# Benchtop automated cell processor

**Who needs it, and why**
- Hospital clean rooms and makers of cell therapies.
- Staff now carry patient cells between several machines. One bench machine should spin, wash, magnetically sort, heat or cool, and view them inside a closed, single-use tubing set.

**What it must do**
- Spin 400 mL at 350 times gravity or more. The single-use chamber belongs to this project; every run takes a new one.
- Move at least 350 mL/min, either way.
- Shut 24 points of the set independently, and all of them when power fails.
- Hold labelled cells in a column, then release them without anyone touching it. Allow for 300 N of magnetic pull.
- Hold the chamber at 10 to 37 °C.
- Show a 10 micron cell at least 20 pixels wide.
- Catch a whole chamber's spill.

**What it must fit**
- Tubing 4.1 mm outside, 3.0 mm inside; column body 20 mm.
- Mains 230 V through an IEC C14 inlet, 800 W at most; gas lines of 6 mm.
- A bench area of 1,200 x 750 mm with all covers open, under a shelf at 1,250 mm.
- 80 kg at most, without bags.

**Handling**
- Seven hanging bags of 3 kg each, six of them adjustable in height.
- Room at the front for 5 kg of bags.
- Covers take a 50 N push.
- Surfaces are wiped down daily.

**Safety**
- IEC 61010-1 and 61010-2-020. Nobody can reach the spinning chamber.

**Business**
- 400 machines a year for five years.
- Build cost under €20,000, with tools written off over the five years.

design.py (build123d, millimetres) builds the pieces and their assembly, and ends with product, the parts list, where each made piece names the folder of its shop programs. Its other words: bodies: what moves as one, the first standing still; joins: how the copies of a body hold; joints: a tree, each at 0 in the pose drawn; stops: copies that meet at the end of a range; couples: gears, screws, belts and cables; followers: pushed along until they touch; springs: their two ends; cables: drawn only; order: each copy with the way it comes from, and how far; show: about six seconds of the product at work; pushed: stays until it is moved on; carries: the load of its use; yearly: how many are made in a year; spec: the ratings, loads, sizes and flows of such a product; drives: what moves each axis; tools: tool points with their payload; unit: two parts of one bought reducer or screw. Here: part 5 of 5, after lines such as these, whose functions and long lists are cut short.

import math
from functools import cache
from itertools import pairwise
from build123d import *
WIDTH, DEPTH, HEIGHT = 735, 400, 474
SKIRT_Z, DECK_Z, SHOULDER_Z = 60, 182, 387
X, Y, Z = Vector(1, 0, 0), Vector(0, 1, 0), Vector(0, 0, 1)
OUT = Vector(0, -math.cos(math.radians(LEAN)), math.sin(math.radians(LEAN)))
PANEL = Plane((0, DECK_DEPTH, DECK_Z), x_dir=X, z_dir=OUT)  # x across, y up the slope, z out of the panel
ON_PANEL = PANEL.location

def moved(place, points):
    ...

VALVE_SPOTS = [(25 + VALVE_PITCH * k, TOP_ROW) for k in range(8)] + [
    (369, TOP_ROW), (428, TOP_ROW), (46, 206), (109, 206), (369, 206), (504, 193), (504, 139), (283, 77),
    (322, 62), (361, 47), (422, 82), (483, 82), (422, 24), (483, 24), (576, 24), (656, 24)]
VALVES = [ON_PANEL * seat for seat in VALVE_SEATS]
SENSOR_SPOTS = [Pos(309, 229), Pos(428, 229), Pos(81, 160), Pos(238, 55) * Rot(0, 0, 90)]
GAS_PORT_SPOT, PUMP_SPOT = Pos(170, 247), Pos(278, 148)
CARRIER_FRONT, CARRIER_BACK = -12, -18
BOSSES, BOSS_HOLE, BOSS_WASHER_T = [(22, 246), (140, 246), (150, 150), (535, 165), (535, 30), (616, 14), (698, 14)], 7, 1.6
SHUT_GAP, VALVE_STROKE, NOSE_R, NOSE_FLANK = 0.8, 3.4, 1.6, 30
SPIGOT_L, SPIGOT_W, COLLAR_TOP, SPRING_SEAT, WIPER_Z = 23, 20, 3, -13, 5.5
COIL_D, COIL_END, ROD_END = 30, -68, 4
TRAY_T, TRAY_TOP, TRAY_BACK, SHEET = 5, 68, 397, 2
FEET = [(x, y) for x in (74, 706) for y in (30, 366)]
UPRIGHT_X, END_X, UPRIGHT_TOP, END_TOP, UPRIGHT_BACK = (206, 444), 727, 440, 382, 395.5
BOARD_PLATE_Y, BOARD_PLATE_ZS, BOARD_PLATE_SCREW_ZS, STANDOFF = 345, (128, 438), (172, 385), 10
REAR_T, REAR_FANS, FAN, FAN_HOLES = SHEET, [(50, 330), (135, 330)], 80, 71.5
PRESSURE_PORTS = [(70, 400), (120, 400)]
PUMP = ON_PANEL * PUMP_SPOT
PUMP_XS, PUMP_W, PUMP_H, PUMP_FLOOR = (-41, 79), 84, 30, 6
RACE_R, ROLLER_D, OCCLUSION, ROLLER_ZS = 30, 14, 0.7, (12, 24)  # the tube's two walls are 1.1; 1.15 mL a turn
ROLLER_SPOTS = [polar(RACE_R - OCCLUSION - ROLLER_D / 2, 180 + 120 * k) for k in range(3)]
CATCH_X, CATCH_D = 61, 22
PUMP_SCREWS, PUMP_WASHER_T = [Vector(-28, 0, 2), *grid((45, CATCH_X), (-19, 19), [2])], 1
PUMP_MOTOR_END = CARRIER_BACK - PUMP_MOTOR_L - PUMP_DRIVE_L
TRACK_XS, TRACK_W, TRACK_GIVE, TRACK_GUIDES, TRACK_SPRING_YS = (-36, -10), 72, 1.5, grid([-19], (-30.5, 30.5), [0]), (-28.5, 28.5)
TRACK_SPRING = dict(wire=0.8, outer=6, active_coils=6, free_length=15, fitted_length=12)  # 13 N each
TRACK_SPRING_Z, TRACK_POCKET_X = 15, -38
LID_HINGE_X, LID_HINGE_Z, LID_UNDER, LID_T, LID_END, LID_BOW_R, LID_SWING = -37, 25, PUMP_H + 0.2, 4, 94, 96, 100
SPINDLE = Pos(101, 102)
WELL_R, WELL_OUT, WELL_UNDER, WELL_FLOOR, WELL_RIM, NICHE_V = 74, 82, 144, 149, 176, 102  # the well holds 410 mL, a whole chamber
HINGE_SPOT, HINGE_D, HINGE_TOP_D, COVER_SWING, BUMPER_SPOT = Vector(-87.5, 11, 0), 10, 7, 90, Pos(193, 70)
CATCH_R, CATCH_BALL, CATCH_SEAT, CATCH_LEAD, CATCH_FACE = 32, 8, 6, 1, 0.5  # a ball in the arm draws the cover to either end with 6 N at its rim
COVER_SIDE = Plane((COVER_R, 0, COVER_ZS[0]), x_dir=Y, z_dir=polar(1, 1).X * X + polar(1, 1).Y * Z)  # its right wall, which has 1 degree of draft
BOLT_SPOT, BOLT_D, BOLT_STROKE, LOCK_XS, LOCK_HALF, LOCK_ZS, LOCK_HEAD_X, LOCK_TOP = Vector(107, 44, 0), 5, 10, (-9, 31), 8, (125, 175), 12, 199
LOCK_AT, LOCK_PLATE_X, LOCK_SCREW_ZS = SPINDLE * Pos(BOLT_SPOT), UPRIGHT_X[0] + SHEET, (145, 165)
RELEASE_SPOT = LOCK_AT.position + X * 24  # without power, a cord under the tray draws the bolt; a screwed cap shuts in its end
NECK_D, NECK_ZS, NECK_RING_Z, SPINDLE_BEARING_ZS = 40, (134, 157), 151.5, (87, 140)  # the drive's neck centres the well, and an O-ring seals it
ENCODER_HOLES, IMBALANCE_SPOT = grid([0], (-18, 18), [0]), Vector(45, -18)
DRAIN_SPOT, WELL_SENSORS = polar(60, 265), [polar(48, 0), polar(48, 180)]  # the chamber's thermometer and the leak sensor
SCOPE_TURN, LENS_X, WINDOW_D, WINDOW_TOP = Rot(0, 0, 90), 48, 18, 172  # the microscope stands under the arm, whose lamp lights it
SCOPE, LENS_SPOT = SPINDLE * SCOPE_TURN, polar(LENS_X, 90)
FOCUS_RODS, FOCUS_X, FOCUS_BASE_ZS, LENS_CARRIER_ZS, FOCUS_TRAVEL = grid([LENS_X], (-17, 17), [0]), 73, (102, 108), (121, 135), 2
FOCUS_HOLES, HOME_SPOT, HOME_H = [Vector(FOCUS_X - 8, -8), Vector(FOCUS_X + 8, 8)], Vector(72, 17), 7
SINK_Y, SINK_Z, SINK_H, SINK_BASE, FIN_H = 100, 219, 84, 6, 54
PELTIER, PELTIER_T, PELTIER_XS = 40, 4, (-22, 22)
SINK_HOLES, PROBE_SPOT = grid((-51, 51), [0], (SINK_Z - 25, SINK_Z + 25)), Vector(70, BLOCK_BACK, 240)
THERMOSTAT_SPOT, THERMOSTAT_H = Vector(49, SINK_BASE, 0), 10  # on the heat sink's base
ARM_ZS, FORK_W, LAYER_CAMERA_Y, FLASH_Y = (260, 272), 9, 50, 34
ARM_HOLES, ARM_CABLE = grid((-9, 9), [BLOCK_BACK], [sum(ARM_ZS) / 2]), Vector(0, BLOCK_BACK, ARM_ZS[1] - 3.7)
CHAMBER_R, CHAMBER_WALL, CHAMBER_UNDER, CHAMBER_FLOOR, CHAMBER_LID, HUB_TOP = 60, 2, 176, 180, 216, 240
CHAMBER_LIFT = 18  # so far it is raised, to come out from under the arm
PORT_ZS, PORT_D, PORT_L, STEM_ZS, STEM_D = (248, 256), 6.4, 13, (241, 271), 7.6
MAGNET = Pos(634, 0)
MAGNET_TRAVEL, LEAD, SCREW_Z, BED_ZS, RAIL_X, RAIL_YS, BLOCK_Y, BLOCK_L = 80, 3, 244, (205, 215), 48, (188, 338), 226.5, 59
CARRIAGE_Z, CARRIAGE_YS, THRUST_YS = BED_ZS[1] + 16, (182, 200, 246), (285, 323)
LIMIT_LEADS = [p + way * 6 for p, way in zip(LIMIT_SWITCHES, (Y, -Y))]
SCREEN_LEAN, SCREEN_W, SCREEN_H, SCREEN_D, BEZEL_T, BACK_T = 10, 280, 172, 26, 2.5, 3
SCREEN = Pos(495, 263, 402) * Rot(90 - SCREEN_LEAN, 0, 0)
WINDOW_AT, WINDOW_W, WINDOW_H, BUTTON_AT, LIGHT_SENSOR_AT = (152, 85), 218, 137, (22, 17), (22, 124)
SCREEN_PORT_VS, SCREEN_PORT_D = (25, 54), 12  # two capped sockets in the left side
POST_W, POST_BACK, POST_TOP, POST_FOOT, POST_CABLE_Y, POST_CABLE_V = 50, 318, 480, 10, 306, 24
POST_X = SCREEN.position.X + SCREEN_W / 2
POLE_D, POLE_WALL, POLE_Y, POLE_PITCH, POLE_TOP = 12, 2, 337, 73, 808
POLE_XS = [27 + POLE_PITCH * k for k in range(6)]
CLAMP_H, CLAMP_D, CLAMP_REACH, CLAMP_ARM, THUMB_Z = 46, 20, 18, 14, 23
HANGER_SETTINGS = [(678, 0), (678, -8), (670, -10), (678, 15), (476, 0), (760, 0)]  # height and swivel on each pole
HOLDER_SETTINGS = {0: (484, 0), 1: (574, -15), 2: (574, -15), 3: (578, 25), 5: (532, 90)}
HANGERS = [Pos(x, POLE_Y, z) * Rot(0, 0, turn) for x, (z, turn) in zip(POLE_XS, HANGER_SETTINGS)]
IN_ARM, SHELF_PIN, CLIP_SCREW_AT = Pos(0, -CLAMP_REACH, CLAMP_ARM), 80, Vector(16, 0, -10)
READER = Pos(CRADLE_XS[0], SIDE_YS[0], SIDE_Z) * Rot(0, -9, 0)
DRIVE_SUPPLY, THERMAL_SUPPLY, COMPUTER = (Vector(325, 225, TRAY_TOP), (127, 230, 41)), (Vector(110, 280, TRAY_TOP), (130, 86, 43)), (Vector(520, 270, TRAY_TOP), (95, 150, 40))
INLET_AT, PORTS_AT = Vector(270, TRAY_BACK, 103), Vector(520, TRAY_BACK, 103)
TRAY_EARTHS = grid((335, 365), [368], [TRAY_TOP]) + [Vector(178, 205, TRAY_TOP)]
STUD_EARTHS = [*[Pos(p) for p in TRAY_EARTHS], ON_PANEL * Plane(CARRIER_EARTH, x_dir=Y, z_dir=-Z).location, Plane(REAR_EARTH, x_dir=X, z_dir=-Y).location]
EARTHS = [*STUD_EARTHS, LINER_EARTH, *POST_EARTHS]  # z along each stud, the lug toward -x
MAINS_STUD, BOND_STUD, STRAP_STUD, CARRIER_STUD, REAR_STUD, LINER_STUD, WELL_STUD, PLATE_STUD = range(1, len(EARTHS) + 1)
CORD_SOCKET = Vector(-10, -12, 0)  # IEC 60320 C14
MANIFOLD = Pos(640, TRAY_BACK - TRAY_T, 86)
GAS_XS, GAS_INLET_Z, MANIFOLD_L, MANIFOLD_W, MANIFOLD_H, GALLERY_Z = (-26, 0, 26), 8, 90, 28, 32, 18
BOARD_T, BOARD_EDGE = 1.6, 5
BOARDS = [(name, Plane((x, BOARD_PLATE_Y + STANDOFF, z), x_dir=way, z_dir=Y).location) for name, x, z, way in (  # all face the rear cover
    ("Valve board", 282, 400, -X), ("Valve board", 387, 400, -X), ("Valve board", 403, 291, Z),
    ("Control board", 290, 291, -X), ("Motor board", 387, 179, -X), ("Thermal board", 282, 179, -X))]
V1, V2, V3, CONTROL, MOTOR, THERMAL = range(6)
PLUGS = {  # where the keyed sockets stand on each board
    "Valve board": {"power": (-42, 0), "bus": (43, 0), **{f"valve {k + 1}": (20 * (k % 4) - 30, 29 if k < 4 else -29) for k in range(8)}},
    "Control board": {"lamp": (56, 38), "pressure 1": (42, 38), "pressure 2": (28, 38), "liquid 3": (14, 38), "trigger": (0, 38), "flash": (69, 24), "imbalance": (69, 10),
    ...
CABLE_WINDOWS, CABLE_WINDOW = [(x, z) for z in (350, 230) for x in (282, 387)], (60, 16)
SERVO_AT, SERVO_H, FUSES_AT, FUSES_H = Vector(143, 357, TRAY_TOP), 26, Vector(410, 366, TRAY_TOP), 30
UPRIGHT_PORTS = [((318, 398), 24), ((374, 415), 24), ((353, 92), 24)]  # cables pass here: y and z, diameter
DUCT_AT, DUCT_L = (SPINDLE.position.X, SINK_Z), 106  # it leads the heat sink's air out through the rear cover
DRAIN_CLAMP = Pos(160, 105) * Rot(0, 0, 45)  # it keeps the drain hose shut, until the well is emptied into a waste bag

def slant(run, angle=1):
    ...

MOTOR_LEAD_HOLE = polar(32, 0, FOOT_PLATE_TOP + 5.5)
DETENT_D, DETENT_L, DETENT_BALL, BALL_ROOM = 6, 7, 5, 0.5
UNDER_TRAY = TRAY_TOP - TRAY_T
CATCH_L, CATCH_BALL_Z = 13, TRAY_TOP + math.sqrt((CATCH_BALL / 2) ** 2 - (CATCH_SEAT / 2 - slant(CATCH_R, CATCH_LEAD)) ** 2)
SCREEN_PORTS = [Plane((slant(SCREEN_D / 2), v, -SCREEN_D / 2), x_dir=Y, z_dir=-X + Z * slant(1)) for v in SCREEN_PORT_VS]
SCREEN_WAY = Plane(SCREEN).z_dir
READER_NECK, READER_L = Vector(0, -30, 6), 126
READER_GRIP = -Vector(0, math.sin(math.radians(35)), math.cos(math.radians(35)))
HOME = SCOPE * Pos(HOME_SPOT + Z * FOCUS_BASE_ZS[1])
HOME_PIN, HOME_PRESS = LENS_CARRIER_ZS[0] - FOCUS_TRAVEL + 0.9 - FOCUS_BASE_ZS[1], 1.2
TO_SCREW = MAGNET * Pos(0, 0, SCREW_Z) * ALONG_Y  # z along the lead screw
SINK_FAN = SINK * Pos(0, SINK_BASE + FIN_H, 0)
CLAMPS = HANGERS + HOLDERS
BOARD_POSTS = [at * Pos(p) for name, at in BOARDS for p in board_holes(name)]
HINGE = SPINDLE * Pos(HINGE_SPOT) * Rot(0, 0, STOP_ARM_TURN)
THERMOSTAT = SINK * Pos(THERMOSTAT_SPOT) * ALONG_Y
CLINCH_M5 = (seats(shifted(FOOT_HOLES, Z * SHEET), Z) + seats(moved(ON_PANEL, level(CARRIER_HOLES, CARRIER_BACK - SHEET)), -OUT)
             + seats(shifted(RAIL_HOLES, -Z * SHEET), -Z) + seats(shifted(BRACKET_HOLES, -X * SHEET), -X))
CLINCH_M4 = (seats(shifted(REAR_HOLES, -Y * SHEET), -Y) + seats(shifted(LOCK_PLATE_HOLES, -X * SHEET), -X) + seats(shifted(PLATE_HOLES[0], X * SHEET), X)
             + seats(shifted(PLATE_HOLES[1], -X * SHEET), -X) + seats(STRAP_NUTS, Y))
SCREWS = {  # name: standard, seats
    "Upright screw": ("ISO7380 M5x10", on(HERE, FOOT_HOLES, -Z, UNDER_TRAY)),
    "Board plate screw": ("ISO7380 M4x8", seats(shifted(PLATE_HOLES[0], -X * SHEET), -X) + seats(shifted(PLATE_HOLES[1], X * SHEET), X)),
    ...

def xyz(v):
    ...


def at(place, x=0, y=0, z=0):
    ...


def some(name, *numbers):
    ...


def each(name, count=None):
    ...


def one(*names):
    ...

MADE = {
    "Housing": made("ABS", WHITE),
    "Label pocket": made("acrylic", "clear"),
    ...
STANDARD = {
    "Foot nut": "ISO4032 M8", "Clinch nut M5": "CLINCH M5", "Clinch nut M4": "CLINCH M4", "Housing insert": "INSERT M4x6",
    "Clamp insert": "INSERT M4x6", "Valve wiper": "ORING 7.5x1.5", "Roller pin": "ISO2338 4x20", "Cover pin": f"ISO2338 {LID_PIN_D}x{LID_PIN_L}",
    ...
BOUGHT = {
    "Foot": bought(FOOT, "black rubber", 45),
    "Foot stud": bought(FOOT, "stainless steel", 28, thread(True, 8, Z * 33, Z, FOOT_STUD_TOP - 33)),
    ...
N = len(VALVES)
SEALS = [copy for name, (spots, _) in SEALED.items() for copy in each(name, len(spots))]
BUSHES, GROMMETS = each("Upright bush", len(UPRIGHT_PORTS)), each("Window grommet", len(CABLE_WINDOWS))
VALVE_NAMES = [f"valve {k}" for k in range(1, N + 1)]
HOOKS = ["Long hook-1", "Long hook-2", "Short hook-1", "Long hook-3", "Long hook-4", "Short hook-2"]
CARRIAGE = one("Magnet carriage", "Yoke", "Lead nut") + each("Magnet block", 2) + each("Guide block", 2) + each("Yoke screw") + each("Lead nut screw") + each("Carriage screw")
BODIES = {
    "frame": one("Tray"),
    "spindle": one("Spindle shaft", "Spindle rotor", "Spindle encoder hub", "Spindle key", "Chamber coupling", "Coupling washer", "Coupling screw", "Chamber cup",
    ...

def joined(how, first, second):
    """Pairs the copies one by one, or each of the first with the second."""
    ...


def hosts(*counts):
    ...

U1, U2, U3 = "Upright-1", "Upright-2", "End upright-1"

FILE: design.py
M5_HOSTS = hosts((U1, 2), (U2, 2), (U3, 2), (U1, 3), (U2, 3), (U3, 2), (U1, 2), (U2, 2), (U3, 4))
M4_HOSTS = hosts((U1, 2), (U2, 2), (U3, 2), (U1, 2), ("Board plate-1", 4), ("Magnet strap-1", 2))
JOINS = [
    # Clinch parts, heat-set inserts, bearings, lip seals and the key are drawn at nominal size; their knurls, skins and fits give the grip
    *joined("press", each("Clinch nut M5", len(M5_HOSTS)), M5_HOSTS),
    *joined("press", each("Clinch nut M4", len(M4_HOSTS)), M4_HOSTS),
    *joined("press", each("Standoff", len(BOARD_POSTS)), "Board plate-1"),
    *joined("press", each("Housing insert", len(BOSSES)), "Housing-1"),
    *joined("press", each("Earth stud", len(STUD_EARTHS)), one("Tray", "Tray", "Tray", "Valve carrier", "Rear cover")),
    *joined("weld", each("Weld nut", len(FEET)), "Tray-1"),  # projection welds
    *joined("press", one("Drain bush", "Release bush", "Screen bush", "Carrier bush") + BUSHES + GROMMETS,
            one("Tray", "Tray", "Screen back", "Valve carrier") + hosts((U1, len(BUSHES)), ("Board plate-1", len(GROMMETS)))),  # bushes and grommets snap in behind lips
    ["Cord connector-1", "Mains inlet-1", "press"],  # it is plugged in, and held by its contacts' springs
    *joined("weld", one("Liner rim", "Liner stud"), "Liner tub-1"),  # TIG all round, which also closes the tub's corners; stud gun
    *joined("glue", one("Liner rim", "Label pocket", "Cover bumper"), "Housing-1"),  # silicone; transfer tape; self-adhesive
    *joined("glue", one("Cover kerb", "Tongue seal", "Magnet gasket"), "Housing-1"),  # sealant all round; self-adhesive
    ["Pump gasket-1", "Pump housing-1", "glue"],
    *joined("glue", SEALS, "Valve carrier-1"),
    *joined("glue", each("Pole seal", 6), "Pole rail-1"),
    *joined("press", each("Valve armature", N), each("Valve plunger", N)),
    *joined("press", each("Roller pin", 3), "Pump rotor-1"),
    *joined("press", each("Roller bearing inner", 6), each("Roller pin", 3) * 2),
    *joined("press", each("Roller bearing outer", 6), each("Pump roller", 3) * 2),
    *joined("press", one("Pump seal") + each("Cover pin", 2), "Pump housing-1"),
    ["Cover catch-1", "Pump housing-1", "glue"],
    ["Cover magnet-1", "Pump cover-1", "glue"],
    ["Spindle stator-1", "Spindle housing-1", "glue"],
    ["Spindle rotor-1", "Spindle shaft-1", "glue"],
    *joined("press", one("Spindle bearing inner", "Neck bearing inner", "Spindle key"), "Spindle shaft-1"),
    ["Spindle shaft-1", "Spindle encoder hub-1", "clamp"],
    ["Neck bearing outer-1", "Spindle housing-1", "glue"],  # retaining compound; the wave washer holds it against its shoulder
    ["Spindle seal-1", "Spindle housing-1", "press"],
    *joined("press", each("Detent", 2), "Chamber coupling-1"),
    ["Chamber cup-1", "Detent ball-1", "snap"], ["Chamber cup-1", "Detent ball-2", "snap"],
    *joined("glue", one("Microscope window", "Well gasket", "Well jacket"), "Well-1"),
    *joined("glue", one("Block gasket", "Block jacket"), "Thermal block-1"),  # contact adhesive, which also seals the jackets' seams against vapour
    *joined("glue", each("Peltier module", 2), "Thermal block-1"),  # heat-conducting film
    *joined("glue", one("Layer camera", "Flash lamp"), "Camera arm-1"),
    *joined("weld", one("Channel cover", "Chamber lid"), "Chamber cup-1"),  # ultrasonic; the ridges that melt are left off
    ["Floor seal-1", "Channel cover-1", "press"],
    ["Lid seal-1", "Chamber lid-1", "press"],
    *joined("glue", each("Chamber bearing outer", 2), "Chamber lid-1"),  # light-curing acrylic
    *joined("press", each("Chamber bearing inner", 2), "Outer tube-1"),
    *joined("glue", one("Outer tube", "Inner tube"), "Chamber stem-1"),
    *joined("glue", one("Hinge post", "Cover cap", "Tongue plate"), "Chamber cover-1"),  # epoxy; the post is clocked in a jig
    *joined("press", one("Stop pin", "Cover detent"), "Stop arm-1"),
    *joined("glue", each("Magnet block", 2), "Yoke-1"),
    ["Screw bearing inner-1", "Lead screw-1", "press"],
    *joined("clamp", one("Lead screw", "Magnet gearmotor shaft"), "Shaft coupling-1"),
    ["Display-1", "Screen bezel-1", "glue"],  # foam tape
    *joined("glue", one("Power button", "Light sensor") + each("Screen port", 2), "Screen bezel-1"),
    ["Status tag-1", "Screen back-1", "glue"],
    ["Signal lamp-1", "Pole-1", "glue"],
    *joined("press", each("Pole cap", 5), each("Pole", 6)[1:]),
    *joined("press", each("Clamp insert", len(CLAMPS)), each("Hanger clamp", len(CLAMPS))),
    *joined("glue", HOOKS + one("Shelf pin") + each("Vial bar pin", 3) + ["Short hook-3"], each("Hanger clamp", len(CLAMPS))),  # epoxy
    *joined("press", each("Vial bar", 3) + one("Sample shelf"), each("Vial bar pin", 3) + one("Shelf pin")),
    ["Cradle liner-1", "Side holder-1", "glue"],
    ["Reader boot-1", "Bar code reader-1", "glue"],  # bought as one
    ["Side hook-1", "Side pole-1", "weld"],  # TIG
    ["Side pole cap-1", "Side pole-1", "press"],
]

CATCH_LIFT = TRAY_TOP + CATCH_FACE + CATCH_BALL / 2 + BALL_ROOM - CATCH_BALL_Z
HANGER_FLOORS = [HOLDER_SETTINGS[0][0] + SHELF_PIN] + [HOLDER_SETTINGS[k][0] + CLAMP_H if k in HOLDER_SETTINGS else HEIGHT for k in range(1, 6)]
HANGER_RANGES = [[low - z, POLE_TOP - CLAMP_H - z] for low, (z, _) in zip(HANGER_FLOORS, HANGER_SETTINGS)]


def joint(name, kind, moves, place, axis, carrier="frame", **more):
    return {"name": name, "type": kind, "on": carrier, "moves": moves, "at": place, "axis": xyz(axis), **more}

JOINTS = [
    joint("spindle", "hinge", "spindle", at(SPINDLE, z=SPINDLE_BEARING_ZS[1]), Z),
    joint("stem", "hinge", "stem", at(SPINDLE, z=HUB_TOP - 5), Z, "spindle"),
    joint("pump", "hinge", "pump rotor", at(PUMP), OUT),
    joint("magnet", "slide", "carriage", at(MAGNET, RAIL_X, BLOCK_Y, CARRIAGE_Z - 8), Y, range=[0, MAGNET_TRAVEL]),
    joint("magnet screw", "hinge", "lead screw", at(TO_SCREW, z=THRUST_YS[0]), Y),
    joint("focus", "slide", "lens", at(SCOPE, LENS_X, 0, sum(LENS_CARRIER_ZS) / 2), Z, range=[-FOCUS_TRAVEL, FOCUS_TRAVEL]),
    joint("home", "slide", "home pin", at(HOME, 5, 0, HOME_H), -Z, range=[0, HOME_PRESS]),
    joint("reader", "slide", "reader", at(READER), -Y, range=[0, 40], loose=True),
    joint("lock", "slide", "bolt", at(LOCK_AT, z=LOCK_ZS[1]), -Z, range=[0, BOLT_STROKE]),  # the lock's own spring shoots the bolt; it isn't drawn
    *[joint(name, "slide", f"plunger {k + 1}", at(VALVES[k]), -OUT, range=[0, VALVE_STROKE]) for k, name in enumerate(VALVE_NAMES)],
    *[joint(f"roller {k + 1}", "hinge", f"roller {k + 1}", at(PUMP * Pos(p), z=ROLLER_ZS[0]), OUT, "pump rotor") for k, p in enumerate(ROLLER_SPOTS)],
    joint("track", "slide", "track", at(PUMP, TRACK_GUIDES[0].X, 0, TRACK_SPRING_Z), -X, range=[0, TRACK_GIVE]),
    joint("pump cover", "hinge", "pump cover", at(PUMP, LID_HINGE_X, 0, LID_HINGE_Z), -PANEL.y_dir, range=[0, LID_SWING], holds_by="hand"),
    joint("chamber cover", "hinge", "chamber cover", at(SPINDLE * Pos(HINGE_SPOT), z=DECK_Z), -Z, range=[0, COVER_SWING], after={"lock": BOLT_STROKE},
          holds_by=one("Cover detent ball", "Tray")),
    joint("cover ball", "slide", "cover ball", at(HINGE, CATCH_R, 0, CATCH_BALL_Z), Z, "chamber cover", range=[0, CATCH_LIFT]),
    # A loosened clamp also swivels on its pole, and the five lower clamps are set in the same way
    *[joint(f"hanger {k + 1}", "slide", f"hook {k + 1}", at(HANGERS[k], z=THUMB_Z), Z, range=HANGER_RANGES[k], holds_by=[f"Thumb screw-{k + 1}", f"Pole-{k + 1}"]) for k in range(6)],
]


def stop(name, value, *copies):
    return {"joint": name, "at": value, "between": list(copies)}


UNDER_HANGERS = ["Sample shelf-1", *some("Hanger clamp", 8, 9, 10), "Housing-1", "Hanger clamp-11"]
STOPS = [
    stop("magnet", 0, "Guide block-1", "Buffer-1"), stop("magnet", MAGNET_TRAVEL, "Guide block-1", "Buffer-2"),
    *[stop("focus", end, "Focus motor rod-1", "Focus motor-1") for end in (-FOCUS_TRAVEL, FOCUS_TRAVEL)],
    *[stop("home", end, "Home switch pin-1", "Home switch-1") for end in (0, HOME_PRESS)],
    *[stop("lock", end, "Lock bolt-1", "Cover lock-1") for end in (0, BOLT_STROKE)],
    *[stop("track", end, "Pump track-1", "Track guide-1") for end in (0, TRACK_GIVE)],
    stop("pump cover", LID_SWING, "Pump cover-1", "Pump housing-1"),
    stop("chamber cover", 0, "Chamber cover-1", "Cover bumper-1"), stop("chamber cover", COVER_SWING, "Stop pin-1", "Tray-1"),
    stop("cover ball", 0, "Cover detent ball-1", "Tray-1"), stop("cover ball", CATCH_LIFT, "Cover detent ball-1", "Cover detent-1"),
    *[stop(name, 0, f"Valve plunger-{k + 1}", f"Valve head-{k + 1}") for k, name in enumerate(VALVE_NAMES)],
    *[stop(name, VALVE_STROKE, f"Valve armature-{k + 1}", f"Valve solenoid-{k + 1}") for k, name in enumerate(VALVE_NAMES)],
    *[stop(f"hanger {k + 1}", HANGER_RANGES[k][0], f"Hanger clamp-{k + 1}", UNDER_HANGERS[k]) for k in range(6)],
    *[stop(f"hanger {k + 1}", HANGER_RANGES[k][1], f"Hanger clamp-{k + 1}", f"Pole cap-{k}" if k else "Signal lamp-1") for k in range(6)],
]
DRIVES = [
    {"joint": "spindle", "by": one("Spindle stator", "Spindle rotor"), "rated": 0.54, "peak": 1.4, "speed": 2500 * 6},
    {"joint": "pump", "by": one("Pump motor", "Pump motor shaft"), "rated": 1.2, "peak": 1.8, "speed": 350 * 6},
    {"joint": "magnet", "by": one("Magnet gearmotor", "Magnet gearmotor shaft"), "rated": 300, "peak": 400, "speed": 400 * LEAD / 60},
    {"joint": "focus", "by": one("Focus motor", "Focus motor rod"), "rated": 10, "peak": 20, "speed": 1},
    {"joint": "lock", "by": one("Cover lock", "Lock bolt"), "rated": 4, "peak": 6, "speed": 80},
    *[{"joint": name, "by": [f"Valve solenoid-{k + 1}", f"Valve armature-{k + 1}"], "rated": 35, "peak": 45, "speed": 34} for k, name in enumerate(VALVE_NAMES)],
]
SPRINGS = [
    *[{"copy": f"Valve spring-{k + 1}", "from": ["frame", at(v, z=SPRING_SEAT)], "to": [f"plunger {k + 1}", at(v, z=COLLAR_TOP - 2)]} for k, v in enumerate(VALVES)],
    *[{"copy": f"Track spring-{k + 1}", "from": ["frame", at(PUMP, TRACK_POCKET_X, y, TRACK_SPRING_Z)],
       "to": ["track", at(PUMP, TRACK_POCKET_X + TRACK_SPRING["fitted_length"], y, TRACK_SPRING_Z)]} for k, y in enumerate(TRACK_SPRING_YS)],
]


# ---------------------------------------------------------------- order of assembly
def put(copies, way=None, travel=30, **more):
    copies = one(copies) if isinstance(copies, str) else copies
    return {"put": copies, **({"from": xyz(way), "travel": travel} if way else {}), **more}


def fit(copies, places, travel):
    """One step for each direction in which the copies go in."""
    ways = {}
    for copy, place in zip(copies, places):
        ways.setdefault(tuple(xyz(Plane(place).z_dir)), []).append(copy)
    return [put(group, Vector(way), travel) for way, group in ways.items()]


def drive_in(*names, only=slice(None)):
    return [step for name in names for step in fit(each(name)[only], SCREWS[name][1][only], float(SCREWS[name][0].split("x")[1]) + 2)]


def group(name, *steps, way=None, travel=30, **more):
    return [{"group": name, "steps": list(steps)}, put([f"@{name}"], way, travel, **more)]


def clinch(host):
    nuts = [(f"Clinch nut M{size}-{k + 1}", place) for size, owners, places in ((5, M5_HOSTS, CLINCH_M5), (4, M4_HOSTS, CLINCH_M4))
            for k, (owner, place) in enumerate(zip(owners, places)) if owner == host]
    return fit(*zip(*nuts), 6)


def earth(*numbers):
    way = Plane(EARTHS[numbers[0] - 1]).z_dir
    return [put(some(name, *numbers), way, 12) for name in ("Earth lug", "Earth washer", "Earth nut")]


def rings(use, *numbers):
    return some(f"{use} bearing inner", *numbers) + some(f"{use} bearing outer", *numbers)


def clamp_steps(k, *more):
    back = Plane(CLAMPS[k - 1]).y_dir
    return [put([f"Hanger clamp-{k}"]), put([f"Clamp insert-{k}"], back, 10), put([f"Thumb screw-{k}"], back, 12), *more]


RUN_BACK = {copy: [0, MAGNET_TRAVEL, 0] for copy in CARRIAGE}  # the magnet is run back while the front goes on
DETENT_WAYS = ((1, X), (2, -X))
FRAME_STEPS = [
    put("Tray"),
    put(each("Weld nut", len(FEET)), Z, 5),
    put(each("Earth stud", len(TRAY_EARTHS)), -Z, 14), *earth(MAINS_STUD, BOND_STUD, STRAP_STUD), put(one("Drain bush", "Release bush"), Z, 8),
    *[step for k in range(1, 5) for step in group(f"foot {k}", put([f"Foot-{k}", f"Foot stud-{k}"]), put([f"Foot nut-{k}"], Z, 25), way=-Z, travel=20)],
    put(one("Drive supply", "Thermal supply", "Computer"), Z, 70), *drive_in("Supply screw"), put("Drip shield", Z, 70), *drive_in("Shield screw"),
    put(one("Servo drive", "Fuse block"), Z, 70), *drive_in("Servo drive screw", "Fuse block screw"),
    put(one("Mains inlet", "Port module"), Y, 40), *drive_in("Connector screw"),
    *group("gas unit", put("Gas manifold"), put("Relief valve", X, 8), put("Flow sensor", -X, 10), put(each("Gas valve", 3), Z, 20), way=Z, travel=60),
    *drive_in("Manifold screw"), put(each("Gas fitting", 3), Y, 15),
    *group("left upright", put([U1]), *clinch(U1), put(BUSHES, -X, 5),
           *group("lock", put("Lock plate"), put(one("Cover lock", "Lock bolt"), -Y, 10), *drive_in("Lock screw"), way=-Y, travel=30), *drive_in("Lock plate screw"), way=Z, travel=70),
    *drive_in("Upright screw", only=slice(0, 2)),
    put("Release cap", -Z, 30), *drive_in("Release cap screw"),
    *group("middle upright", put([U2]), *clinch(U2), way=Z, travel=70), *drive_in("Upright screw", only=slice(2, 4)),
    *group("end upright", put([U3]), *clinch(U3), way=Z, travel=70), *drive_in("Upright screw", only=slice(4, 6)),
    put("Pole rail", Z, 20), *drive_in("Pole rail screw"), put(each("Pole seal", 6), Z, 5),
    *group("boards", put("Board plate"), *clinch("Board plate-1"), put(GROMMETS, Y, 6), put(each("Standoff", len(BOARD_POSTS)), -Y, 12),
           put(each("Valve board", 3) + one("Control board", "Motor board", "Thermal board"), Y, 10), *drive_in("Board screw"), way=Y, travel=90),
    *drive_in("Board plate screw"),
]
CENTRIFUGE_STEPS = [
    *group("stop arm", put("Stop arm"), put("Stop pin", -Z, 12), put(one("Cover detent", "Cover detent ball"), Z, 12), way=Z, travel=10),
    *group("spindle drive",
           put("Spindle housing"),
           *group("spindle shaft", put("Spindle shaft"), put("Spindle rotor", -Z, 55), put(rings("Spindle", 1), -Z, 28), put(rings("Neck", 1), Z, 42), way=-Z, travel=85),
           put("Spindle stator", -Z, 60),
           *group("foot plate", put("Foot plate"), put("Preload wave washer", Z, 12), put("Imbalance sensor", Z, 10), *drive_in("Imbalance sensor screw"),
                  put(["Earth post-2"], Z, 10), *earth(PLATE_STUD), way=-Z, travel=30),
           *drive_in("Motor screw"), put(one("Spindle encoder", "Spindle encoder hub"), -Z, 15), *drive_in("Encoder screw"),
           put(one("Spindle seal", "Neck ring"), Z, 25), put("Spindle key", X, 6), put(each("Well pillar", 4), Z, 10), *drive_in("Well pillar screw"),
           put(each("Isolator", 4), -Z, 10), *drive_in("Isolator top screw"), way=Z, travel=100),
    *drive_in("Isolator foot screw"),
    *group("well", put("Well"), put(one("Microscope window", "Well gasket"), Z, 10), put("Well jacket", -Z, 40),
           put(one("Drain nipple", "Chamber thermometer", "Leak sensor", "Earth post"), -Z, 16), *earth(WELL_STUD),
           *group("microscope", put("Focus base"), put("Microscope camera", -Z, 10), *drive_in("Camera screw"), put(one("Home switch", "Home switch pin"), Z, 10), *drive_in("Home switch screw"),
                  put(one("Focus motor", "Focus motor rod"), -Z, 36), *drive_in("Focus motor screw"), put(each("Focus rod", 2), Z, 10), *drive_in("Rod foot screw"),
                  put(["Focus washer-1"], Z, 10), *group("lens", put("Lens carrier"), put("Objective", Z, 32), way=Z, travel=42),
                  put(["Focus washer-2"], Z, 14), put("Focus nut", Z, 14), way=-Z, travel=30),
           *drive_in("Rod top screw"),
           *group("thermal unit", put("Thermal block"), put("Block gasket", OUT, 5), put("Block jacket", Y, 80),
                  put(each("Peltier module", 2) + one("Temperature probe"), Y, 18), put("Heat sink", Y, 20),
                  put(each("Sink nylon washer", 4), Y, 60), put(each("Sink wave washer", 4), Y, 60), *drive_in("Sink screw"), put("Sink thermostat", Y, 60),
                  put("Sink fan", Y, 10), *drive_in("Sink fan screw"), way=Z, travel=30),
           *drive_in("Thermal block screw"), way=Z, travel=110),
    *drive_in("Well screw"),
    *group("coupling", put("Chamber coupling"), *[put([f"Detent-{k}", f"Detent ball-{k}"], way, 12) for k, way in DETENT_WAYS], way=Z, travel=25),
    put("Coupling washer", Z, 10), *drive_in("Coupling screw"),
    *group("camera arm", put("Camera arm"), put(one("Layer camera", "Flash lamp"), -Z, 15), way=-Y, travel=60), *drive_in("Arm screw"),
]
MAGNET_STEPS = [
    *group("magnet unit", put("Magnet bed"), put(each("Magnet pillar", 4), -Z, 10), *drive_in("Bed screw"),
           put(each("Guide rail", 2) + each("Guide block", 2), Z, 10), put(some("Guide rail screw", 3, 4, 7, 8), Z, 14),
           put(some("Guide rail screw", 1, 2, 5, 6), Z, 14, aside={copy: RUN_BACK[copy] for copy in each("Guide block", 2)}),
           put(each("Buffer", 4) + each("Limit switch", 2), Z, 20), put(each("Buffer screw", 4), Z, 22), *drive_in("Limit switch screw"),
           *group("carriage", put("Magnet carriage"), put("Lead nut", -Y, 22), *drive_in("Lead nut screw"),
                  *group("yoke", put("Yoke"), put(each("Magnet block", 2), -Y, 60), way=Z, travel=15), *drive_in("Yoke screw"), way=Z, travel=20),
           *drive_in("Carriage screw"),
           *group("screw drive", put("Thrust housing"),
                  *group("lead screw", put("Lead screw"), put(rings("Screw", 1), Y, 26), put("Lock nut", Y, 18), way=-Y, travel=26),
                  put("Bearing retainer", -Y, 112), *drive_in("Retainer screw"), put("Shaft coupling", Y, 35),
                  put(one("Magnet gearmotor", "Magnet gearmotor shaft"), Y, 20), *drive_in("Gearmotor screw"), way=Y, travel=70),
           *drive_in("Thrust housing screw"), way=Z, travel=330),
    *drive_in("Magnet pillar screw"),
    put("Screen beam", Z, 20), *drive_in("Beam screw"),
]
FRONT_STEPS = [
    *group("valve carrier", put("Valve carrier"), put("Carrier bush", -OUT, 8), put([f"Earth stud-{CARRIER_STUD}"], OUT, 14), *earth(CARRIER_STUD),
           put(each("Valve head", N), OUT, 10), put(each("Valve wiper", N), -OUT, 26),
           # On the bench, a hollow ram presses each plunger home on its rod, which stands on its back stop; the rod turns freely as the solenoid is then screwed into the head
           *[step for k in range(1, N + 1) for step in group(f"valve drive {k}", put([f"Valve solenoid-{k}", f"Valve armature-{k}"]), put([f"Valve spring-{k}"], OUT, 22),
                                                             put([f"Valve plunger-{k}"], OUT, 10), way=-OUT, travel=35)],
           put(each("Liquid sensor", 4) + one("Gas port"), OUT, 18), *drive_in("Sensor screw"),
           put(SEALS, OUT, 40),
           put(one("Pump motor", "Pump motor shaft"), -OUT, 45), *drive_in("Pump motor screw"),
           *group("strap", put("Magnet strap"), *clinch("Magnet strap-1"), way=OUT, travel=20), *drive_in("Strap screw"), way=OUT, travel=160, aside=RUN_BACK),
    *drive_in("Carrier screw"),
    *group("housing", put("Housing"), put(each("Housing insert", len(BOSSES)), -OUT, 10), put("Label pocket", -Y, 5), put("Tongue seal", -OUT, 5),
           *group("liner", put("Liner tub"), put("Liner rim", Z, 60), put("Liner stud", -Z, 5), *earth(LINER_STUD), way=Z, travel=110),
           way=OUT, travel=450, aside=RUN_BACK),
    *[put(each(name, len(BOSSES)), path=[xyz(-OUT * 16), [0, 280, 0]]) for name in ("Housing washer", "Housing screw")],
    *group("pump housing", put("Pump housing"), put(one("Pump seal", "Pump gasket"), -OUT, 8), put("Cover catch", OUT, 14), way=OUT, travel=30),
    put(each("Sealing washer", len(PUMP_SCREWS)), OUT, 30), *drive_in("Pump screw"),
    *group("track", put("Pump track"), put(each("Track spring", 2), -X, 14), way=OUT, travel=28), put(each("Track guide", 2), OUT, 32),
    *group("rotor", put("Pump rotor"), put(each("Roller pin", 3), OUT, 10),
           *[step for k in (1, 2, 3) for step in group(f"roller {k}", put([f"Pump roller-{k}"]), put(rings("Roller", k), -OUT, 6), put(rings("Roller", k + 3), OUT, 6), way=OUT, travel=20)],
           put("Rotor cap", OUT, 8), way=OUT, travel=28), *drive_in("Rotor screw"),
    *group("pump cover", put("Pump cover"), put("Cover magnet", -OUT, 12), way=OUT, travel=15),
    put(["Cover pin-1"], -PANEL.y_dir, 12), put(["Cover pin-2"], PANEL.y_dir, 12),
    put("Magnet gasket", OUT, 110), put("Magnet cover", -Y, 110), put("Column holder", -Y, 65), *drive_in("Column holder screw"),
    put("Cover bumper", OUT, 5), put("Cover kerb", Z, 15),
    # The chamber goes in as the user loads it: from the front over the kerb, its stem into the fork, and down until its lugs snap under the balls
    *group("chamber", put("Chamber cup"), put("Channel cover", Z, 40), put("Floor seal", Z, 35),
           # On the bench the outer tube stands on an anvil, and a hollow ram presses both bearings onto it by their inner rings; they then slide into the lid, to be bonded
           *group("chamber lid", put("Chamber lid"), put("Lid seal", Z, 16),
                  *group("stem", put("Outer tube"), put(rings("Chamber", 1), Z, 18), put(rings("Chamber", 2), Z, 13),
                         *group("ports", put("Chamber stem"), put("Inner tube", -Z, 16), way=Z, travel=66), way=Z, travel=60), way=Z, travel=40),
           path=[[0, 0, CHAMBER_LIFT], [0, -40, 0], [0, 0, 8], [0, -130, 0]], aside={f"Detent ball-{k}": xyz(-way * 0.9) for k, way in DETENT_WAYS}),
    *group("chamber cover", put("Chamber cover"), put("Cover cap", Z, 5), put("Tongue plate", -COVER_SIDE.z_dir, 5), put("Hinge post", -Z, 110), way=Z, travel=130),
    put("Hinge washer", -Z, 5), put("Hinge clip", -Plane(HINGE).x_dir, 8),
    put("Lock tongue", -Y, 45, aside={"Lock bolt-1": [0, 0, -BOLT_STROKE]}), *drive_in("Tongue screw"),
]
TOP_STEPS = [
    put("Screen post", Z, 20), *drive_in("Post screw"), put("Screen back", SCREEN_WAY, 20), *drive_in("Screen back screw"), put("Screen bush", SCREEN_WAY, 5),
    *group("screen", put("Screen bezel"), put("Display", -SCREEN_WAY, 30), put(one("Power button", "Light sensor"), SCREEN_WAY, 16),
           put(each("Screen port", 2), Plane(SCREEN * SCREEN_PORTS[0].location).z_dir, 16), way=SCREEN_WAY, travel=25),
    *drive_in("Bezel screw"), put("Status tag", -SCREEN_WAY, 5),
    put(each("Pole", 6), Z, 35), *drive_in("Pole set screw"),
    *group("shelf", *clamp_steps(7, put("Shelf pin", Z, 35), put("Sample shelf", Z, 8)), way=Z, travel=330),
    *[step for k in (1, 2, 3) for step in group(f"vial bar {k}", *clamp_steps(k + 7, put([f"Vial bar pin-{k}"], -Z, 36), put([f"Vial bar-{k}"], -Z, 26)), way=Z, travel=240)],
    *group("filter clip", *clamp_steps(11, put(["Short hook-3"], Z, 55), put("Filter clip", -Z, 24), *drive_in("Clip set screw")), way=Z, travel=300),
    *[step for k in range(1, 7) for step in group(f"hanger {k}", *clamp_steps(k, put([HOOKS[k - 1]], Z, 35)), way=Z, travel=POLE_TOP + 5 - HANGER_SETTINGS[k - 1][0])],
    put(one("Signal lamp") + each("Pole cap", 5), Z, 12),
    put(each("Side spacer", 4), X, 15),
    *group("side holder", put("Side bracket"), put(one("Side holder", "Pole socket"), X, 20), *drive_in("Side screw"), put("Cradle liner", -Y, 20), put(each("Grip ring", 2), -Y, 15), way=X, travel=20),
    *drive_in("Bracket screw"),
    *group("side pole", put("Side pole"), put("Pole collar", -Z, 330), put(["Thumb screw-12"], Y, 12), put("Side hook", X, 20), put("Side pole cap", Z, 8), way=Z, travel=60), *drive_in("Side pole set screw"),
    put(one("Bar code reader", "Reader boot"), -Y, 25),
    *group("rear cover", put("Rear cover"), put([f"Earth stud-{REAR_STUD}"], Y, 14), *earth(REAR_STUD),
           put(each("Rear fan", 2) + each("Pressure sensor", 2) + one("Exhaust duct"), -Y, 18), *drive_in("Rear fan screw"), put(each("Pressure sensor nut", 2), Y, 15),
           way=Y, travel=DUCT_L + 10),
    *drive_in("Rear cover screw"), put("Cord connector", Y, 20), put("Drain clamp", -Y, 140),
]


def valves(value, *numbers):
    return {f"valve {k}": value for k in numbers}


FEED, ELUTE = (1, 3, 5, 8, 11, 13, 16, 19, 21, 23), (2, 4, 6, 7, 9, 10, 12, 14, 15, 17, 18, 20, 22, 24)
SHOW = [
    {"move": {"lock": BOLT_STROKE, "hanger 3": 80, "hanger 5": 200}, "seconds": 0.5},
    {"move": {"chamber cover": COVER_SWING, "pump cover": LID_SWING}, "seconds": 0.9},
    {"move": {"chamber cover": 0, "pump cover": 0}, "seconds": 0.9},
    {"move": {"lock": 0, **valves(VALVE_STROKE, *FEED)}, "seconds": 0.3},
    {"move": {"pump": 720, "spindle": 1440}, "seconds": 1.6, "steady": True},
    {"move": {"magnet": MAGNET_TRAVEL, "focus": FOCUS_TRAVEL, **valves(0, *FEED), **valves(VALVE_STROKE, *ELUTE)}, "seconds": 1},
    {"move": {"pump": 0, "spindle": 2160, "focus": -FOCUS_TRAVEL}, "seconds": 1.2, "steady": True},
    {"move": {"magnet": 0, "focus": 0, "hanger 3": 0, "hanger 5": 0, **valves(0, *ELUTE)}, "seconds": 0.8},
]

FLOWS = [  # The tubing set, which the valves and the pump squeeze, is the user's and is left off with its bags and column
    {"of": "water", "in": at(SPINDLE, 0, -12, PORT_ZS[0]), "out": at(SPINDLE, 0, -12, PORT_ZS[1]), "bore": 0.4},
    {"of": "water", "in": at(SPINDLE * Pos(DRAIN_SPOT), z=WELL_FLOOR - 0.5), "out": at(SPINDLE * Pos(DRAIN_SPOT), z=WELL_UNDER - 13), "bore": 2.5},
]

# ---------------------------------------------------------------- cables
# Mains, 100 to 240 V, 8 A: cord, fused two-pole inlet, both supplies; earth to the supplies and to a stud of its own on the tray.
# From a second stud, earth goes on to the valve carrier, the rear cover and the liner; from a third, two slack straps go to the floating unit's well and foot plate.
# Uprights, poles, drip shield and side bracket are bonded to the tray through masked screw seats, and so are thermal block and arm to the well, and the spindle to the foot plate.
# Drive rail, 24 V 21 A, from the drive supply to the fuse block beside it. Its branches: three valve boards (5 A each), motor board (5 A), pump motor (5 A), servo drive (15 A), control board (2 A), computer and display (3 A).
# Thermal rail, 24 V 10 A, from the thermal supply on wires of 1.5 mm2: thermal board, for two Peltier modules (4.2 A and a fuse each), three fans and three gas valves.
# Logic, 5 V 0.15 A, from a regulator on each board: its controller, RS-485 port and sensors. USB, 5 V, from the computer: both cameras, the reader and, through the display, the screen's two ports.
# Valve boards: each solenoid on a MOSFET with its position switch on an input, by one four-core lead. One valve at a time pulls in with 2.5 A; pulsed at 16% it then holds on 1.5 W, so all 24 may stand open.
# Each coil is fed through a resettable fuse of 0.5 A, which passes that pulse but trips in 2 s if the output sticks, so that the spring shuts the valve; a thermal fuse in the coil backs it.
# Motor board: focus stepper on a DRV8825 module, magnet gearmotor on a DRV8871 bridge, home and limit switches on inputs.
# Pump motor: its own drive takes 24 V from the fuse block, and step, direction and enable from the motor board, to which it reports a fault or a stall.
# Servo drive: spindle motor and encoder; it brakes electrically, and passes the index on to the control board, whose timer fires the flash and triggers the layer camera.
# Control board: lock with its two contacts, pump cover's catch, flash, lamp, liquid, pressure and imbalance sensors.
# Thermal board: a MOSFET for each Peltier module, behind a cooling and a heating relay whose coils are fed through the probe's cut-out and the heat sink's thermostat in series;
# the chamber's thermometer leads the control. Flow and leak sensors on inputs.
# Stop circuit: there is no mushroom button. The watchdog's enable wire, the lock's door contact and its bolt contact lie in series before the servo drive's safe torque off, whose inputs take 5 V;
# when enable drops, the spindle brakes, pump and magnet stop, heat and gas go off, and the springs shut the valves. The controller stops the pump when its cover opens.
# The bolt's coil is fed through the drive's standstill contact. All sockets face the rear cover. Plugs and cable ties are left off, and a lead ends where its socket stands
FRONT_LANE, REAR_LANE, RISER = BOARD_PLATE_Y - 23, BOARD_PLATE_Y + 33, Vector(160, 300, 135)
THERMAL_TOP, COMPUTER_TOP = (TRAY_TOP + size[2] for _, size in (THERMAL_SUPPLY, COMPUTER))
DRIVE_END, THERMAL_SIDE = DRIVE_SUPPLY[0].Y + DRIVE_SUPPLY[1][1] / 2, THERMAL_SUPPLY[0].X + THERMAL_SUPPLY[1][0] / 2
SIGNAL, POWER, RETURN, LIVE, NEUTRAL, EARTH = "grey rubber", "red rubber", "black rubber", "brown rubber", "blue rubber", "#8fbf2a rubber"


def cable(d, finish, *corners):
    """Straight runs from corner to corner, with bends of 3.2 diameters' radius."""
    corners = [Vector(*corner) for corner in corners]
    ways = [(b - a).normalized() for a, b in pairwise(corners)]
    through = [(corners[0], ways[0])]
    for corner, (before, after) in zip(corners[1:], pairwise(ways)):
        reach = slant(3.2 * d, before.get_angle(after) / 2)
        through += [(corner - before * reach, before), (corner + after * reach, after)] if reach > 0.5 else [(corner, after)]
    through.append((corners[-1], ways[-1]))
    return {"d": d, "finish": finish, "through": [["frame", xyz(point), xyz(way)] for point, way in through]}


def pair(d, finish, *corners):
    """Two single wires side by side."""
    corners = [Vector(*corner) for corner in corners]
    first, last = (corners[1] - corners[0]).normalized(), (corners[-1] - corners[-2]).normalized()
    aside = Vector(0.8, 0.6, 0.8)
    shifts = [aside - first * aside.dot(first), *[aside] * (len(corners) - 2), aside - last * aside.dot(last)]
    return [cable(d, colour, *[corner + shift * side * 0.55 * d for corner, shift in zip(corners, shifts)]) for side, colour in ((1, finish), (-1, RETURN))]


def plug(board, name):
    """The way from the lane down to a socket."""
    kind, place = BOARDS[board]
    return [at(place, *PLUGS[kind][name], height) for height in (23, BOARD_T)]


def from_left(z):
    return [(170, BOARD_PLATE_Y, z), (195, REAR_LANE - 2, z), (216, REAR_LANE - 2, z)]


def from_right(z):
    return [(475, REAR_LANE - 2, z), (438, REAR_LANE - 2, z)]


def from_above(z):
    return [(160, 350, z), (190, UPRIGHT_PORTS[1][0][0], z), (216, UPRIGHT_PORTS[1][0][0], z)]


def from_front(window, aside, up=-3.5):
    """Through a window of the board plate, so far from its middle."""
    x, z = CABLE_WINDOWS[window]
    return [(x + aside, y, z + up) for y in (FRONT_LANE, REAR_LANE)]


def behind(spot, *depths):
    return [at(ON_PANEL * spot, z=-depth) for depth in depths]


def local(place, *points):
    return [at(place, *point) for point in points]


def lug(k):
    return local(EARTHS[k - 1], (-30, 0, 2), (-16, 0, 2))


def valve_lead(valve, board, socket, *via):
    aside = (20, 5, -15, -20, 10, -10, 15, -5)[socket - 1]
    way_in = from_front({V1: 0, V2: 1, V3: 3}[board], aside, 2.5)
    return cable(4, SIGNAL, *behind(Pos(*VALVE_SPOTS[valve - 1]), -COIL_END, 18 - COIL_END), *via, *way_in, *plug(board, f"valve {socket}"))


def from_fuse(way, *via):
    """Up from one of the fuse block's terminals."""
    return [FUSES_AT + (7 * way - 17, 12, FUSES_H + up) for up in (0, 30)] + list(via)


def from_pump(aside):
    """Out of the back of the pump motor's drive."""
    return behind(PUMP_SPOT * Pos(aside, -12), -PUMP_MOTOR_END, 18 - PUMP_MOTOR_END)


def from_servo(aside, up):
    return [SERVO_AT + (*aside, SERVO_H + z) for z in (0, up)]


CABLES = [
    *[valve_lead(k, V1, socket, (199, 307.5 + 4.2 * k, 400), (220, 307.5 + 4.2 * k, 400)) for k, socket in ((1, 4), (2, 3), (3, 1), (4, 7))],
    valve_lead(5, V1, 8, (187, 312, 345), (215, 312, 322)), valve_lead(6, V1, 2), valve_lead(11, V1, 5, (200, 305, 337)), valve_lead(12, V1, 6, (200, 300, 333)),
    *[valve_lead(k, V2, socket) for k, socket in ((7, 1), (8, 2), (9, 4), (10, 3), (13, 5))],
    valve_lead(14, V2, 8, (450, 305, 330)), valve_lead(15, V2, 7, (450, 290, 290)), valve_lead(19, V2, 6),
    *[valve_lead(k, V3, socket) for k, socket in ((16, 4), (17, 3), (18, 6), (21, 8))],
    valve_lead(20, V3, 2, (450, 262, 240)), valve_lead(22, V3, 5, (455, 240, 172), (425, 262, 176)),
    valve_lead(23, V3, 7, (550, 250, 165), (430, 290, 165)), valve_lead(24, V3, 1, (640, 262, 160), (430, 300, 160)),
    # centrifuge; each lead leaves the floating unit in a bend
    cable(4, "orange rubber", *local(SPINDLE, (24, 0, MOTOR_LEAD_HOLE.Z), (88, 0, MOTOR_LEAD_HOLE.Z), (88, 110, MOTOR_LEAD_HOLE.Z)), (189, 270, 122), (189, 300, 122), *from_servo((22, -15), 28)[::-1]),
    cable(4, SIGNAL, *local(SPINDLE, (-7.5, 13, 76), (-20, 88, 76)), (95, 222, 122), (150, 300, 126), *from_servo((7, -15), 32)[::-1]),
    cable(3, SIGNAL, *local(SPINDLE * Pos(IMBALANCE_SPOT), (6, 0, 96), (24, 0, 96), (28, 38, 108), (28, 138, 122)), RISER + (-8, 0, 0), *from_left(320), *plug(CONTROL, "imbalance")),
    cable(3, SIGNAL, *local(SPINDLE * Pos(WELL_SENSORS[0]), (0, 0, 128), (0, 0, 114), (31, 20, 114), (31, 125, 128)), RISER + (-4, 0, 0), *from_left(228), *plug(THERMAL, "thermometer")),
    cable(3, SIGNAL, *local(SPINDLE * Pos(WELL_SENSORS[1]), (0, 0, 128), (0, 0, 114), (-24, 20, 114), (-24, 110, 128)), RISER + (-12, 0, 0), *from_left(232), *plug(THERMAL, "leak")),
    cable(3, SIGNAL, *local(SCOPE, (LENS_X, -13, 97), (LENS_X, -24, 97), (110, -24, 97)), (172, 225, 132), (500, 225, 132), (500, 225, COMPUTER_TOP)),
    cable(4, POWER, *local(SCOPE, (FOCUS_X + 10, 0, 85), (FOCUS_X + 36, 0, 85)), (115, 226, 132), RISER, *from_left(193), *plug(MOTOR, "focus")),
    *pair(1.2, SIGNAL, *local(HOME, (7, 0, 3), (50, 0, 3)), RISER + (4, 0, 0), *from_left(224), *plug(MOTOR, "home")),
    cable(4, SIGNAL, *local(LOCK_AT, (-6.5, LOCK_HALF, 155), (-6.5, 45, 155)), (197, 290, 150), *from_left(255), *plug(CONTROL, "lock")),
    *pair(1.2, SIGNAL, *local(LOCK_AT, (-6.5, LOCK_HALF, 135), (-6.5, 45, 135)), (192, 290, 156), *from_left(250), *plug(CONTROL, "cover")),
    cable(2, "red plastic", RELEASE_SPOT + Z * LOCK_ZS[0], RELEASE_SPOT + Z * (UNDER_TRAY - 20)),
    cable(2.5, SIGNAL, *local(SPINDLE * Pos(-1.6, 0, ARM_CABLE.Z), (0, LAYER_CAMERA_Y, -2), (0, 70, 0), (0, 150, 0)), (168, 295, 268), (168, 298, 136), (500, 290, 134), (500, 290, COMPUTER_TOP)),
    cable(1.2, SIGNAL, *local(SPINDLE * Pos(0.3, 0, ARM_CABLE.Z), (0, LAYER_CAMERA_Y, -2.7), (0, 70, -2.2), (0, 160, -2.2)), *from_left(342), *plug(CONTROL, "trigger")),
    *pair(1.2, POWER, *local(SPINDLE * Pos(1.3, 0, ARM_CABLE.Z), (0, FLASH_Y, -2), (0, 44, 0.3), (0, 170, 0.3)), *from_left(338), *plug(CONTROL, "flash")),
    *[wire for k, x in enumerate(PELTIER_XS, 1) for wire in pair(
        1.7, POWER, *local(SPINDLE, (x, SINK_Y - 1.5, SINK_Z - PELTIER / 2), (x, SINK_Y - 1.5, 160)), (156 + 4 * k, 300, 160), *from_left(198 + 4 * k), *plug(THERMAL, f"Peltier {k}"))],
    *pair(1.4, POWER, *local(SINK_FAN, (FAN / 2, 13, 20), (FAN / 2 + 20, 13, 20)), *from_left(239), *plug(THERMAL, "sink fan")),
    cable(4, SIGNAL, *local(SPINDLE * Pos(PROBE_SPOT), (0, 10, 0), (0, 100, 0)), *from_left(217), *plug(THERMAL, "probe")),
    *pair(1.4, POWER, *local(THERMOSTAT, (0, 0, THERMOSTAT_H), (0, 0, 90)), *from_left(213), *plug(THERMAL, "thermostat")),
    # panel
    cable(4.5, SIGNAL, *from_pump(12), *from_front(3, -23), *plug(MOTOR, "pump")),
    *pair(1.2, SIGNAL, *behind(PUMP_SPOT * Pos(CATCH_X, 0), 10 - PUMP_H, 90), *from_front(2, 18), *plug(CONTROL, "catch")),
    *[cable(2.5, SIGNAL, *behind(SENSOR_SPOTS[k - 1], -CARRIER_FRONT, 85), *via, *from_front(2, aside), *plug(CONTROL, f"liquid {k}"))
      for k, aside, *via in ((1, -18, (285, FRONT_LANE, 305)), (2, 23), (4, -23))],
    cable(2.5, SIGNAL, *behind(SENSOR_SPOTS[2], -CARRIER_FRONT, 130), *from_above(409), *plug(CONTROL, "liquid 3")),
    # magnet, gas, rear cover, lamp and screen
    cable(4, POWER, at(TO_SCREW, -18, 0, THRUST_YS[1] + 53), *from_right(253), *plug(MOTOR, "magnet")),
    *[cable(3, SIGNAL, *local(MAGNET * Pos(lead), (0, 0, 0), (0, 0, -24 - 4 * k)), (610, 345, 191 - 4 * k), *from_right(255 - 16 * k), *plug(MOTOR, f"limit {k}"))
      for k, lead in enumerate(LIMIT_LEADS, 1)],
    *[wire for k, x in enumerate(GAS_XS, 1) for wire in pair(
        1.4, POWER, *local(MANIFOLD, (x, -MANIFOLD_W / 2, MANIFOLD_H + 34), (x, -MANIFOLD_W / 2, 98 + 3 * k)), (330, REAR_LANE - 1, 184 + 3 * k), *plug(THERMAL, f"gas {k}"))],

    cable(2.5, SIGNAL, *local(MANIFOLD, (-58, -MANIFOLD_W / 2, GALLERY_Z + 8), (-58, -MANIFOLD_W / 2, 110)), (330, REAR_LANE - 1, 196), *plug(THERMAL, "flow")),
    *[wire for k, (x, z) in enumerate(REAR_FANS, 1) for wire in pair(
        1.4, POWER, (x, REAR_LANE - 2, z - FAN / 2), (x, REAR_LANE - 2, 284 - 4 * k), (222, REAR_LANE - 2, 284 - 4 * k), *plug(THERMAL, f"rear fan {k}"))],
    *[cable(3, SIGNAL, (x, UPRIGHT_BACK - 24, z), (x, 340 + 4 * k, z), *from_above(419 - 3 * k), *plug(CONTROL, f"pressure {k}")) for k, (x, z) in enumerate(PRESSURE_PORTS, 1)],
    cable(4, SIGNAL, (POLE_XS[0], POLE_Y, POLE_TOP - 10), (POLE_XS[0], POLE_Y, 420), *from_above(420), *plug(CONTROL, "lamp")),
    cable(4, SIGNAL, (555, 330, COMPUTER_TOP), (555, 330, 356), (POST_X, POST_CABLE_Y, 356), (POST_X, POST_CABLE_Y, 418), at(SCREEN, SCREEN_W / 2, POST_CABLE_V, -BEZEL_T - 7)),
    *[wire for spot, length in ((BUTTON_AT, 14), (LIGHT_SENSOR_AT, 8)) for wire in pair(
        1, SIGNAL, *local(SCREEN, (*spot, -length), (*spot, -20), (WINDOW_AT[0] - 50, WINDOW_AT[1], -13)))],
    *[cable(2.5, SIGNAL, at(SCREEN * port.location, z=-14), *local(SCREEN, (40, v, -SCREEN_D / 2), (WINDOW_AT[0] - 50, 56 + 8 * k, -SCREEN_D / 2))) for k, (v, port) in enumerate(zip(SCREEN_PORT_VS, SCREEN_PORTS))],
    # bus
    *[cable(3, SIGNAL, *plug(a, "bus")[::-1], *plug(b, "bus")) for a, b in ((V1, V2), (V2, V3), (MOTOR, THERMAL))],
    *[cable(3, SIGNAL, *plug(board, "bus")[::-1], *plug(CONTROL, name)) for board, name in ((V1, "valve bus"), (MOTOR, "drive bus"))],
    cable(4, SIGNAL, *from_servo((22, 10), 110), *from_left(244)[1:], *plug(CONTROL, "servo")),
    cable(3, SIGNAL, (490, 330, COMPUTER_TOP), (490, 330, 200), *from_right(348), *plug(CONTROL, "computer")),
    cable(6, SIGNAL, PORTS_AT - Y * 26, (PORTS_AT.X, COMPUTER[0].Y + COMPUTER[1][1] / 2, PORTS_AT.Z)),
    # 24 V
    *pair(4, POWER, (370, DRIVE_END, 92), (370, FUSES_AT.Y - 6, 92), FUSES_AT + (-21, -6, 24)),
    cable(6, POWER, FUSES_AT + (-21, -13, 12), (240, 353, 80), (215, *UPRIGHT_PORTS[2][0]), (198, *UPRIGHT_PORTS[2][0]), SERVO_AT + (32, -4, 18)),
    *[cable(4, POWER, *from_fuse(way, *via), *plug(board, "power")) for way, (board, *via) in enumerate((
        (CONTROL,), (V1, (342, REAR_LANE + 5, 230)), (V3,), (V2, (418, REAR_LANE + 5, 230))))],
    cable(4, POWER, *from_fuse(4)[:1], (421, REAR_LANE, 120), *plug(MOTOR, "power")),
    cable(4, POWER, FUSES_AT + (15, -12, FUSES_H), FUSES_AT + (15, -12, 46), (425, 290, 124), (482, 260, 132), (482, 260, COMPUTER_TOP)),
    cable(4, POWER, FUSES_AT + (8, -12, FUSES_H), FUSES_AT + (8, -12, 46), (418, 328, 116), (418, 328, 160), (282, 312, 200), *from_pump(-4)[::-1]),
    *pair(2.8, POWER, (165, 255, THERMAL_TOP), (165, 255, 145), *from_left(210), *plug(THERMAL, "power")),
    # mains; 6 and more from every lead of low voltage
    *[cable(2.6, core, INLET_AT + (23.3, -30, 3 * k), INLET_AT + (48, -30, 3 * k), (318, DRIVE_END, 95 + 3 * k)) for k, core in enumerate((LIVE, NEUTRAL, EARTH))],
    *[cable(2.6, core, INLET_AT + (-23.3, -30, 3 * k), (232 + 3 * k, 367, 103 + 3 * k), (232 + 3 * k, 310 - 3 * k, 105), (THERMAL_SIDE, 310 - 3 * k, 105))
      for k, core in enumerate((LIVE, NEUTRAL, EARTH))],
    cable(2.6, EARTH, INLET_AT + (23.3, -20, -10), (304, 377, 93), *lug(MAINS_STUD)),
    *[cable(2.6, EARTH, *local(EARTHS[BOND_STUD - 1], (-12, 0, 4), (-12, 0, 20)), *via, *lug(k))
      for k, via in ((CARRIER_STUD, [(360, 354, 110), (401, 354, 110), (401, 238, 138)]), (REAR_STUD, [(376, 388, 110)]), (LINER_STUD, [(360, 354, 105), (406, 354, 105)]))],
    cable(2.6, EARTH, *lug(WELL_STUD)[::-1], (166, 205, 110), at(EARTHS[STRAP_STUD - 1], -12, 0, 4)),
    cable(2.6, EARTH, *lug(PLATE_STUD)[::-1], (130, 205, 85), *lug(STRAP_STUD)),
    cable(7, "black rubber", INLET_AT + CORD_SOCKET + Y * 55, (260, 470, 103), (200, 470, 3.6), (130, 290, 3.6), (-20, 285, 3.6), (-140, 362, 3.6)),
    cable(4, "black rubber", *moved(READER, [READER_NECK + READER_GRIP * along for along in (READER_L, READER_L + 30)]), (870, 130, 2.5), (905, 200, 2.5), (850, 300, 30),
          (790, 430, 103), (533, 430, 103), PORTS_AT + (13, -12, 0)),
    # hoses: mixed gas to the panel's port, and the well's drain
    cable(4, "#9cc7e8 plastic", *local(MANIFOLD, (-79, -MANIFOLD_W / 2, GALLERY_Z), (-94, -MANIFOLD_W / 2, GALLERY_Z)), (548, 312, 140), (170, 312, 140), *behind(GAS_PORT_SPOT, 75, 26)),
    cable(6, "#dfe6e8 plastic", *local(SPINDLE * Pos(DRAIN_SPOT), (0, 0, WELL_UNDER - 14), (0, 0, 28)), *local(DRAIN_CLAMP, (-40, 0, 11), (21, 0, 11))),
]


product = {
    "name": "Benchtop closed-system cell processor",
    "yearly": 400,
    "pieces": {**{name: {"folder": name.lower().replace(" ", "_"), **facts} for name, facts in MADE.items()},
               **{name: {"bought": standard} for name, standard in STANDARD.items()}, **BOUGHT},
    "bodies": BODIES,
    "joins": JOINS,
    "joints": JOINTS,
    "stops": STOPS,
    "couples": [{"follows": "magnet screw", "drive": "magnet", "ratio": -360 / LEAD, "between": ["Lead screw-1", "Lead nut-1"], "unit": True}],
    "followers": [{"joint": "home", "between": ["Home switch pin-1", "Lens carrier-1"], "toward": -1},
                  {"joint": "cover ball", "between": ["Cover detent ball-1", "Tray-1"], "toward": -1},
                  {"joint": "stem", "between": ["Chamber stem-1", "Camera arm-1"], "pushed": True}],
    "drives": DRIVES,
    "springs": SPRINGS,
    "tools": [{"on": "Chamber cup-1", "at": at(SPINDLE, z=(CHAMBER_FLOOR + CHAMBER_LID) / 2), "payload_kg": 0.4}],
    "cables": CABLES,
    "order": FRAME_STEPS + CENTRIFUGE_STEPS + MAGNET_STEPS + FRONT_STEPS + TOP_STEPS,
    "show": SHOW,
    "carries": [{"on": ["Liner tub-1"], "newtons": 50}, *[{"on": [hook_copy], "newtons": 30} for hook_copy in HOOKS + one("Side hook")]],
    "spec": {"grams": 70000, "volts": 230, "watts": 800, "flows": FLOWS,
             "loads": [{"joint": "chamber cover", "newtons": 50}, {"joint": "pump cover", "newtons": 50}, {"on": "Yoke-1", "newtons": 300, "way": xyz(-Y)}]},
}
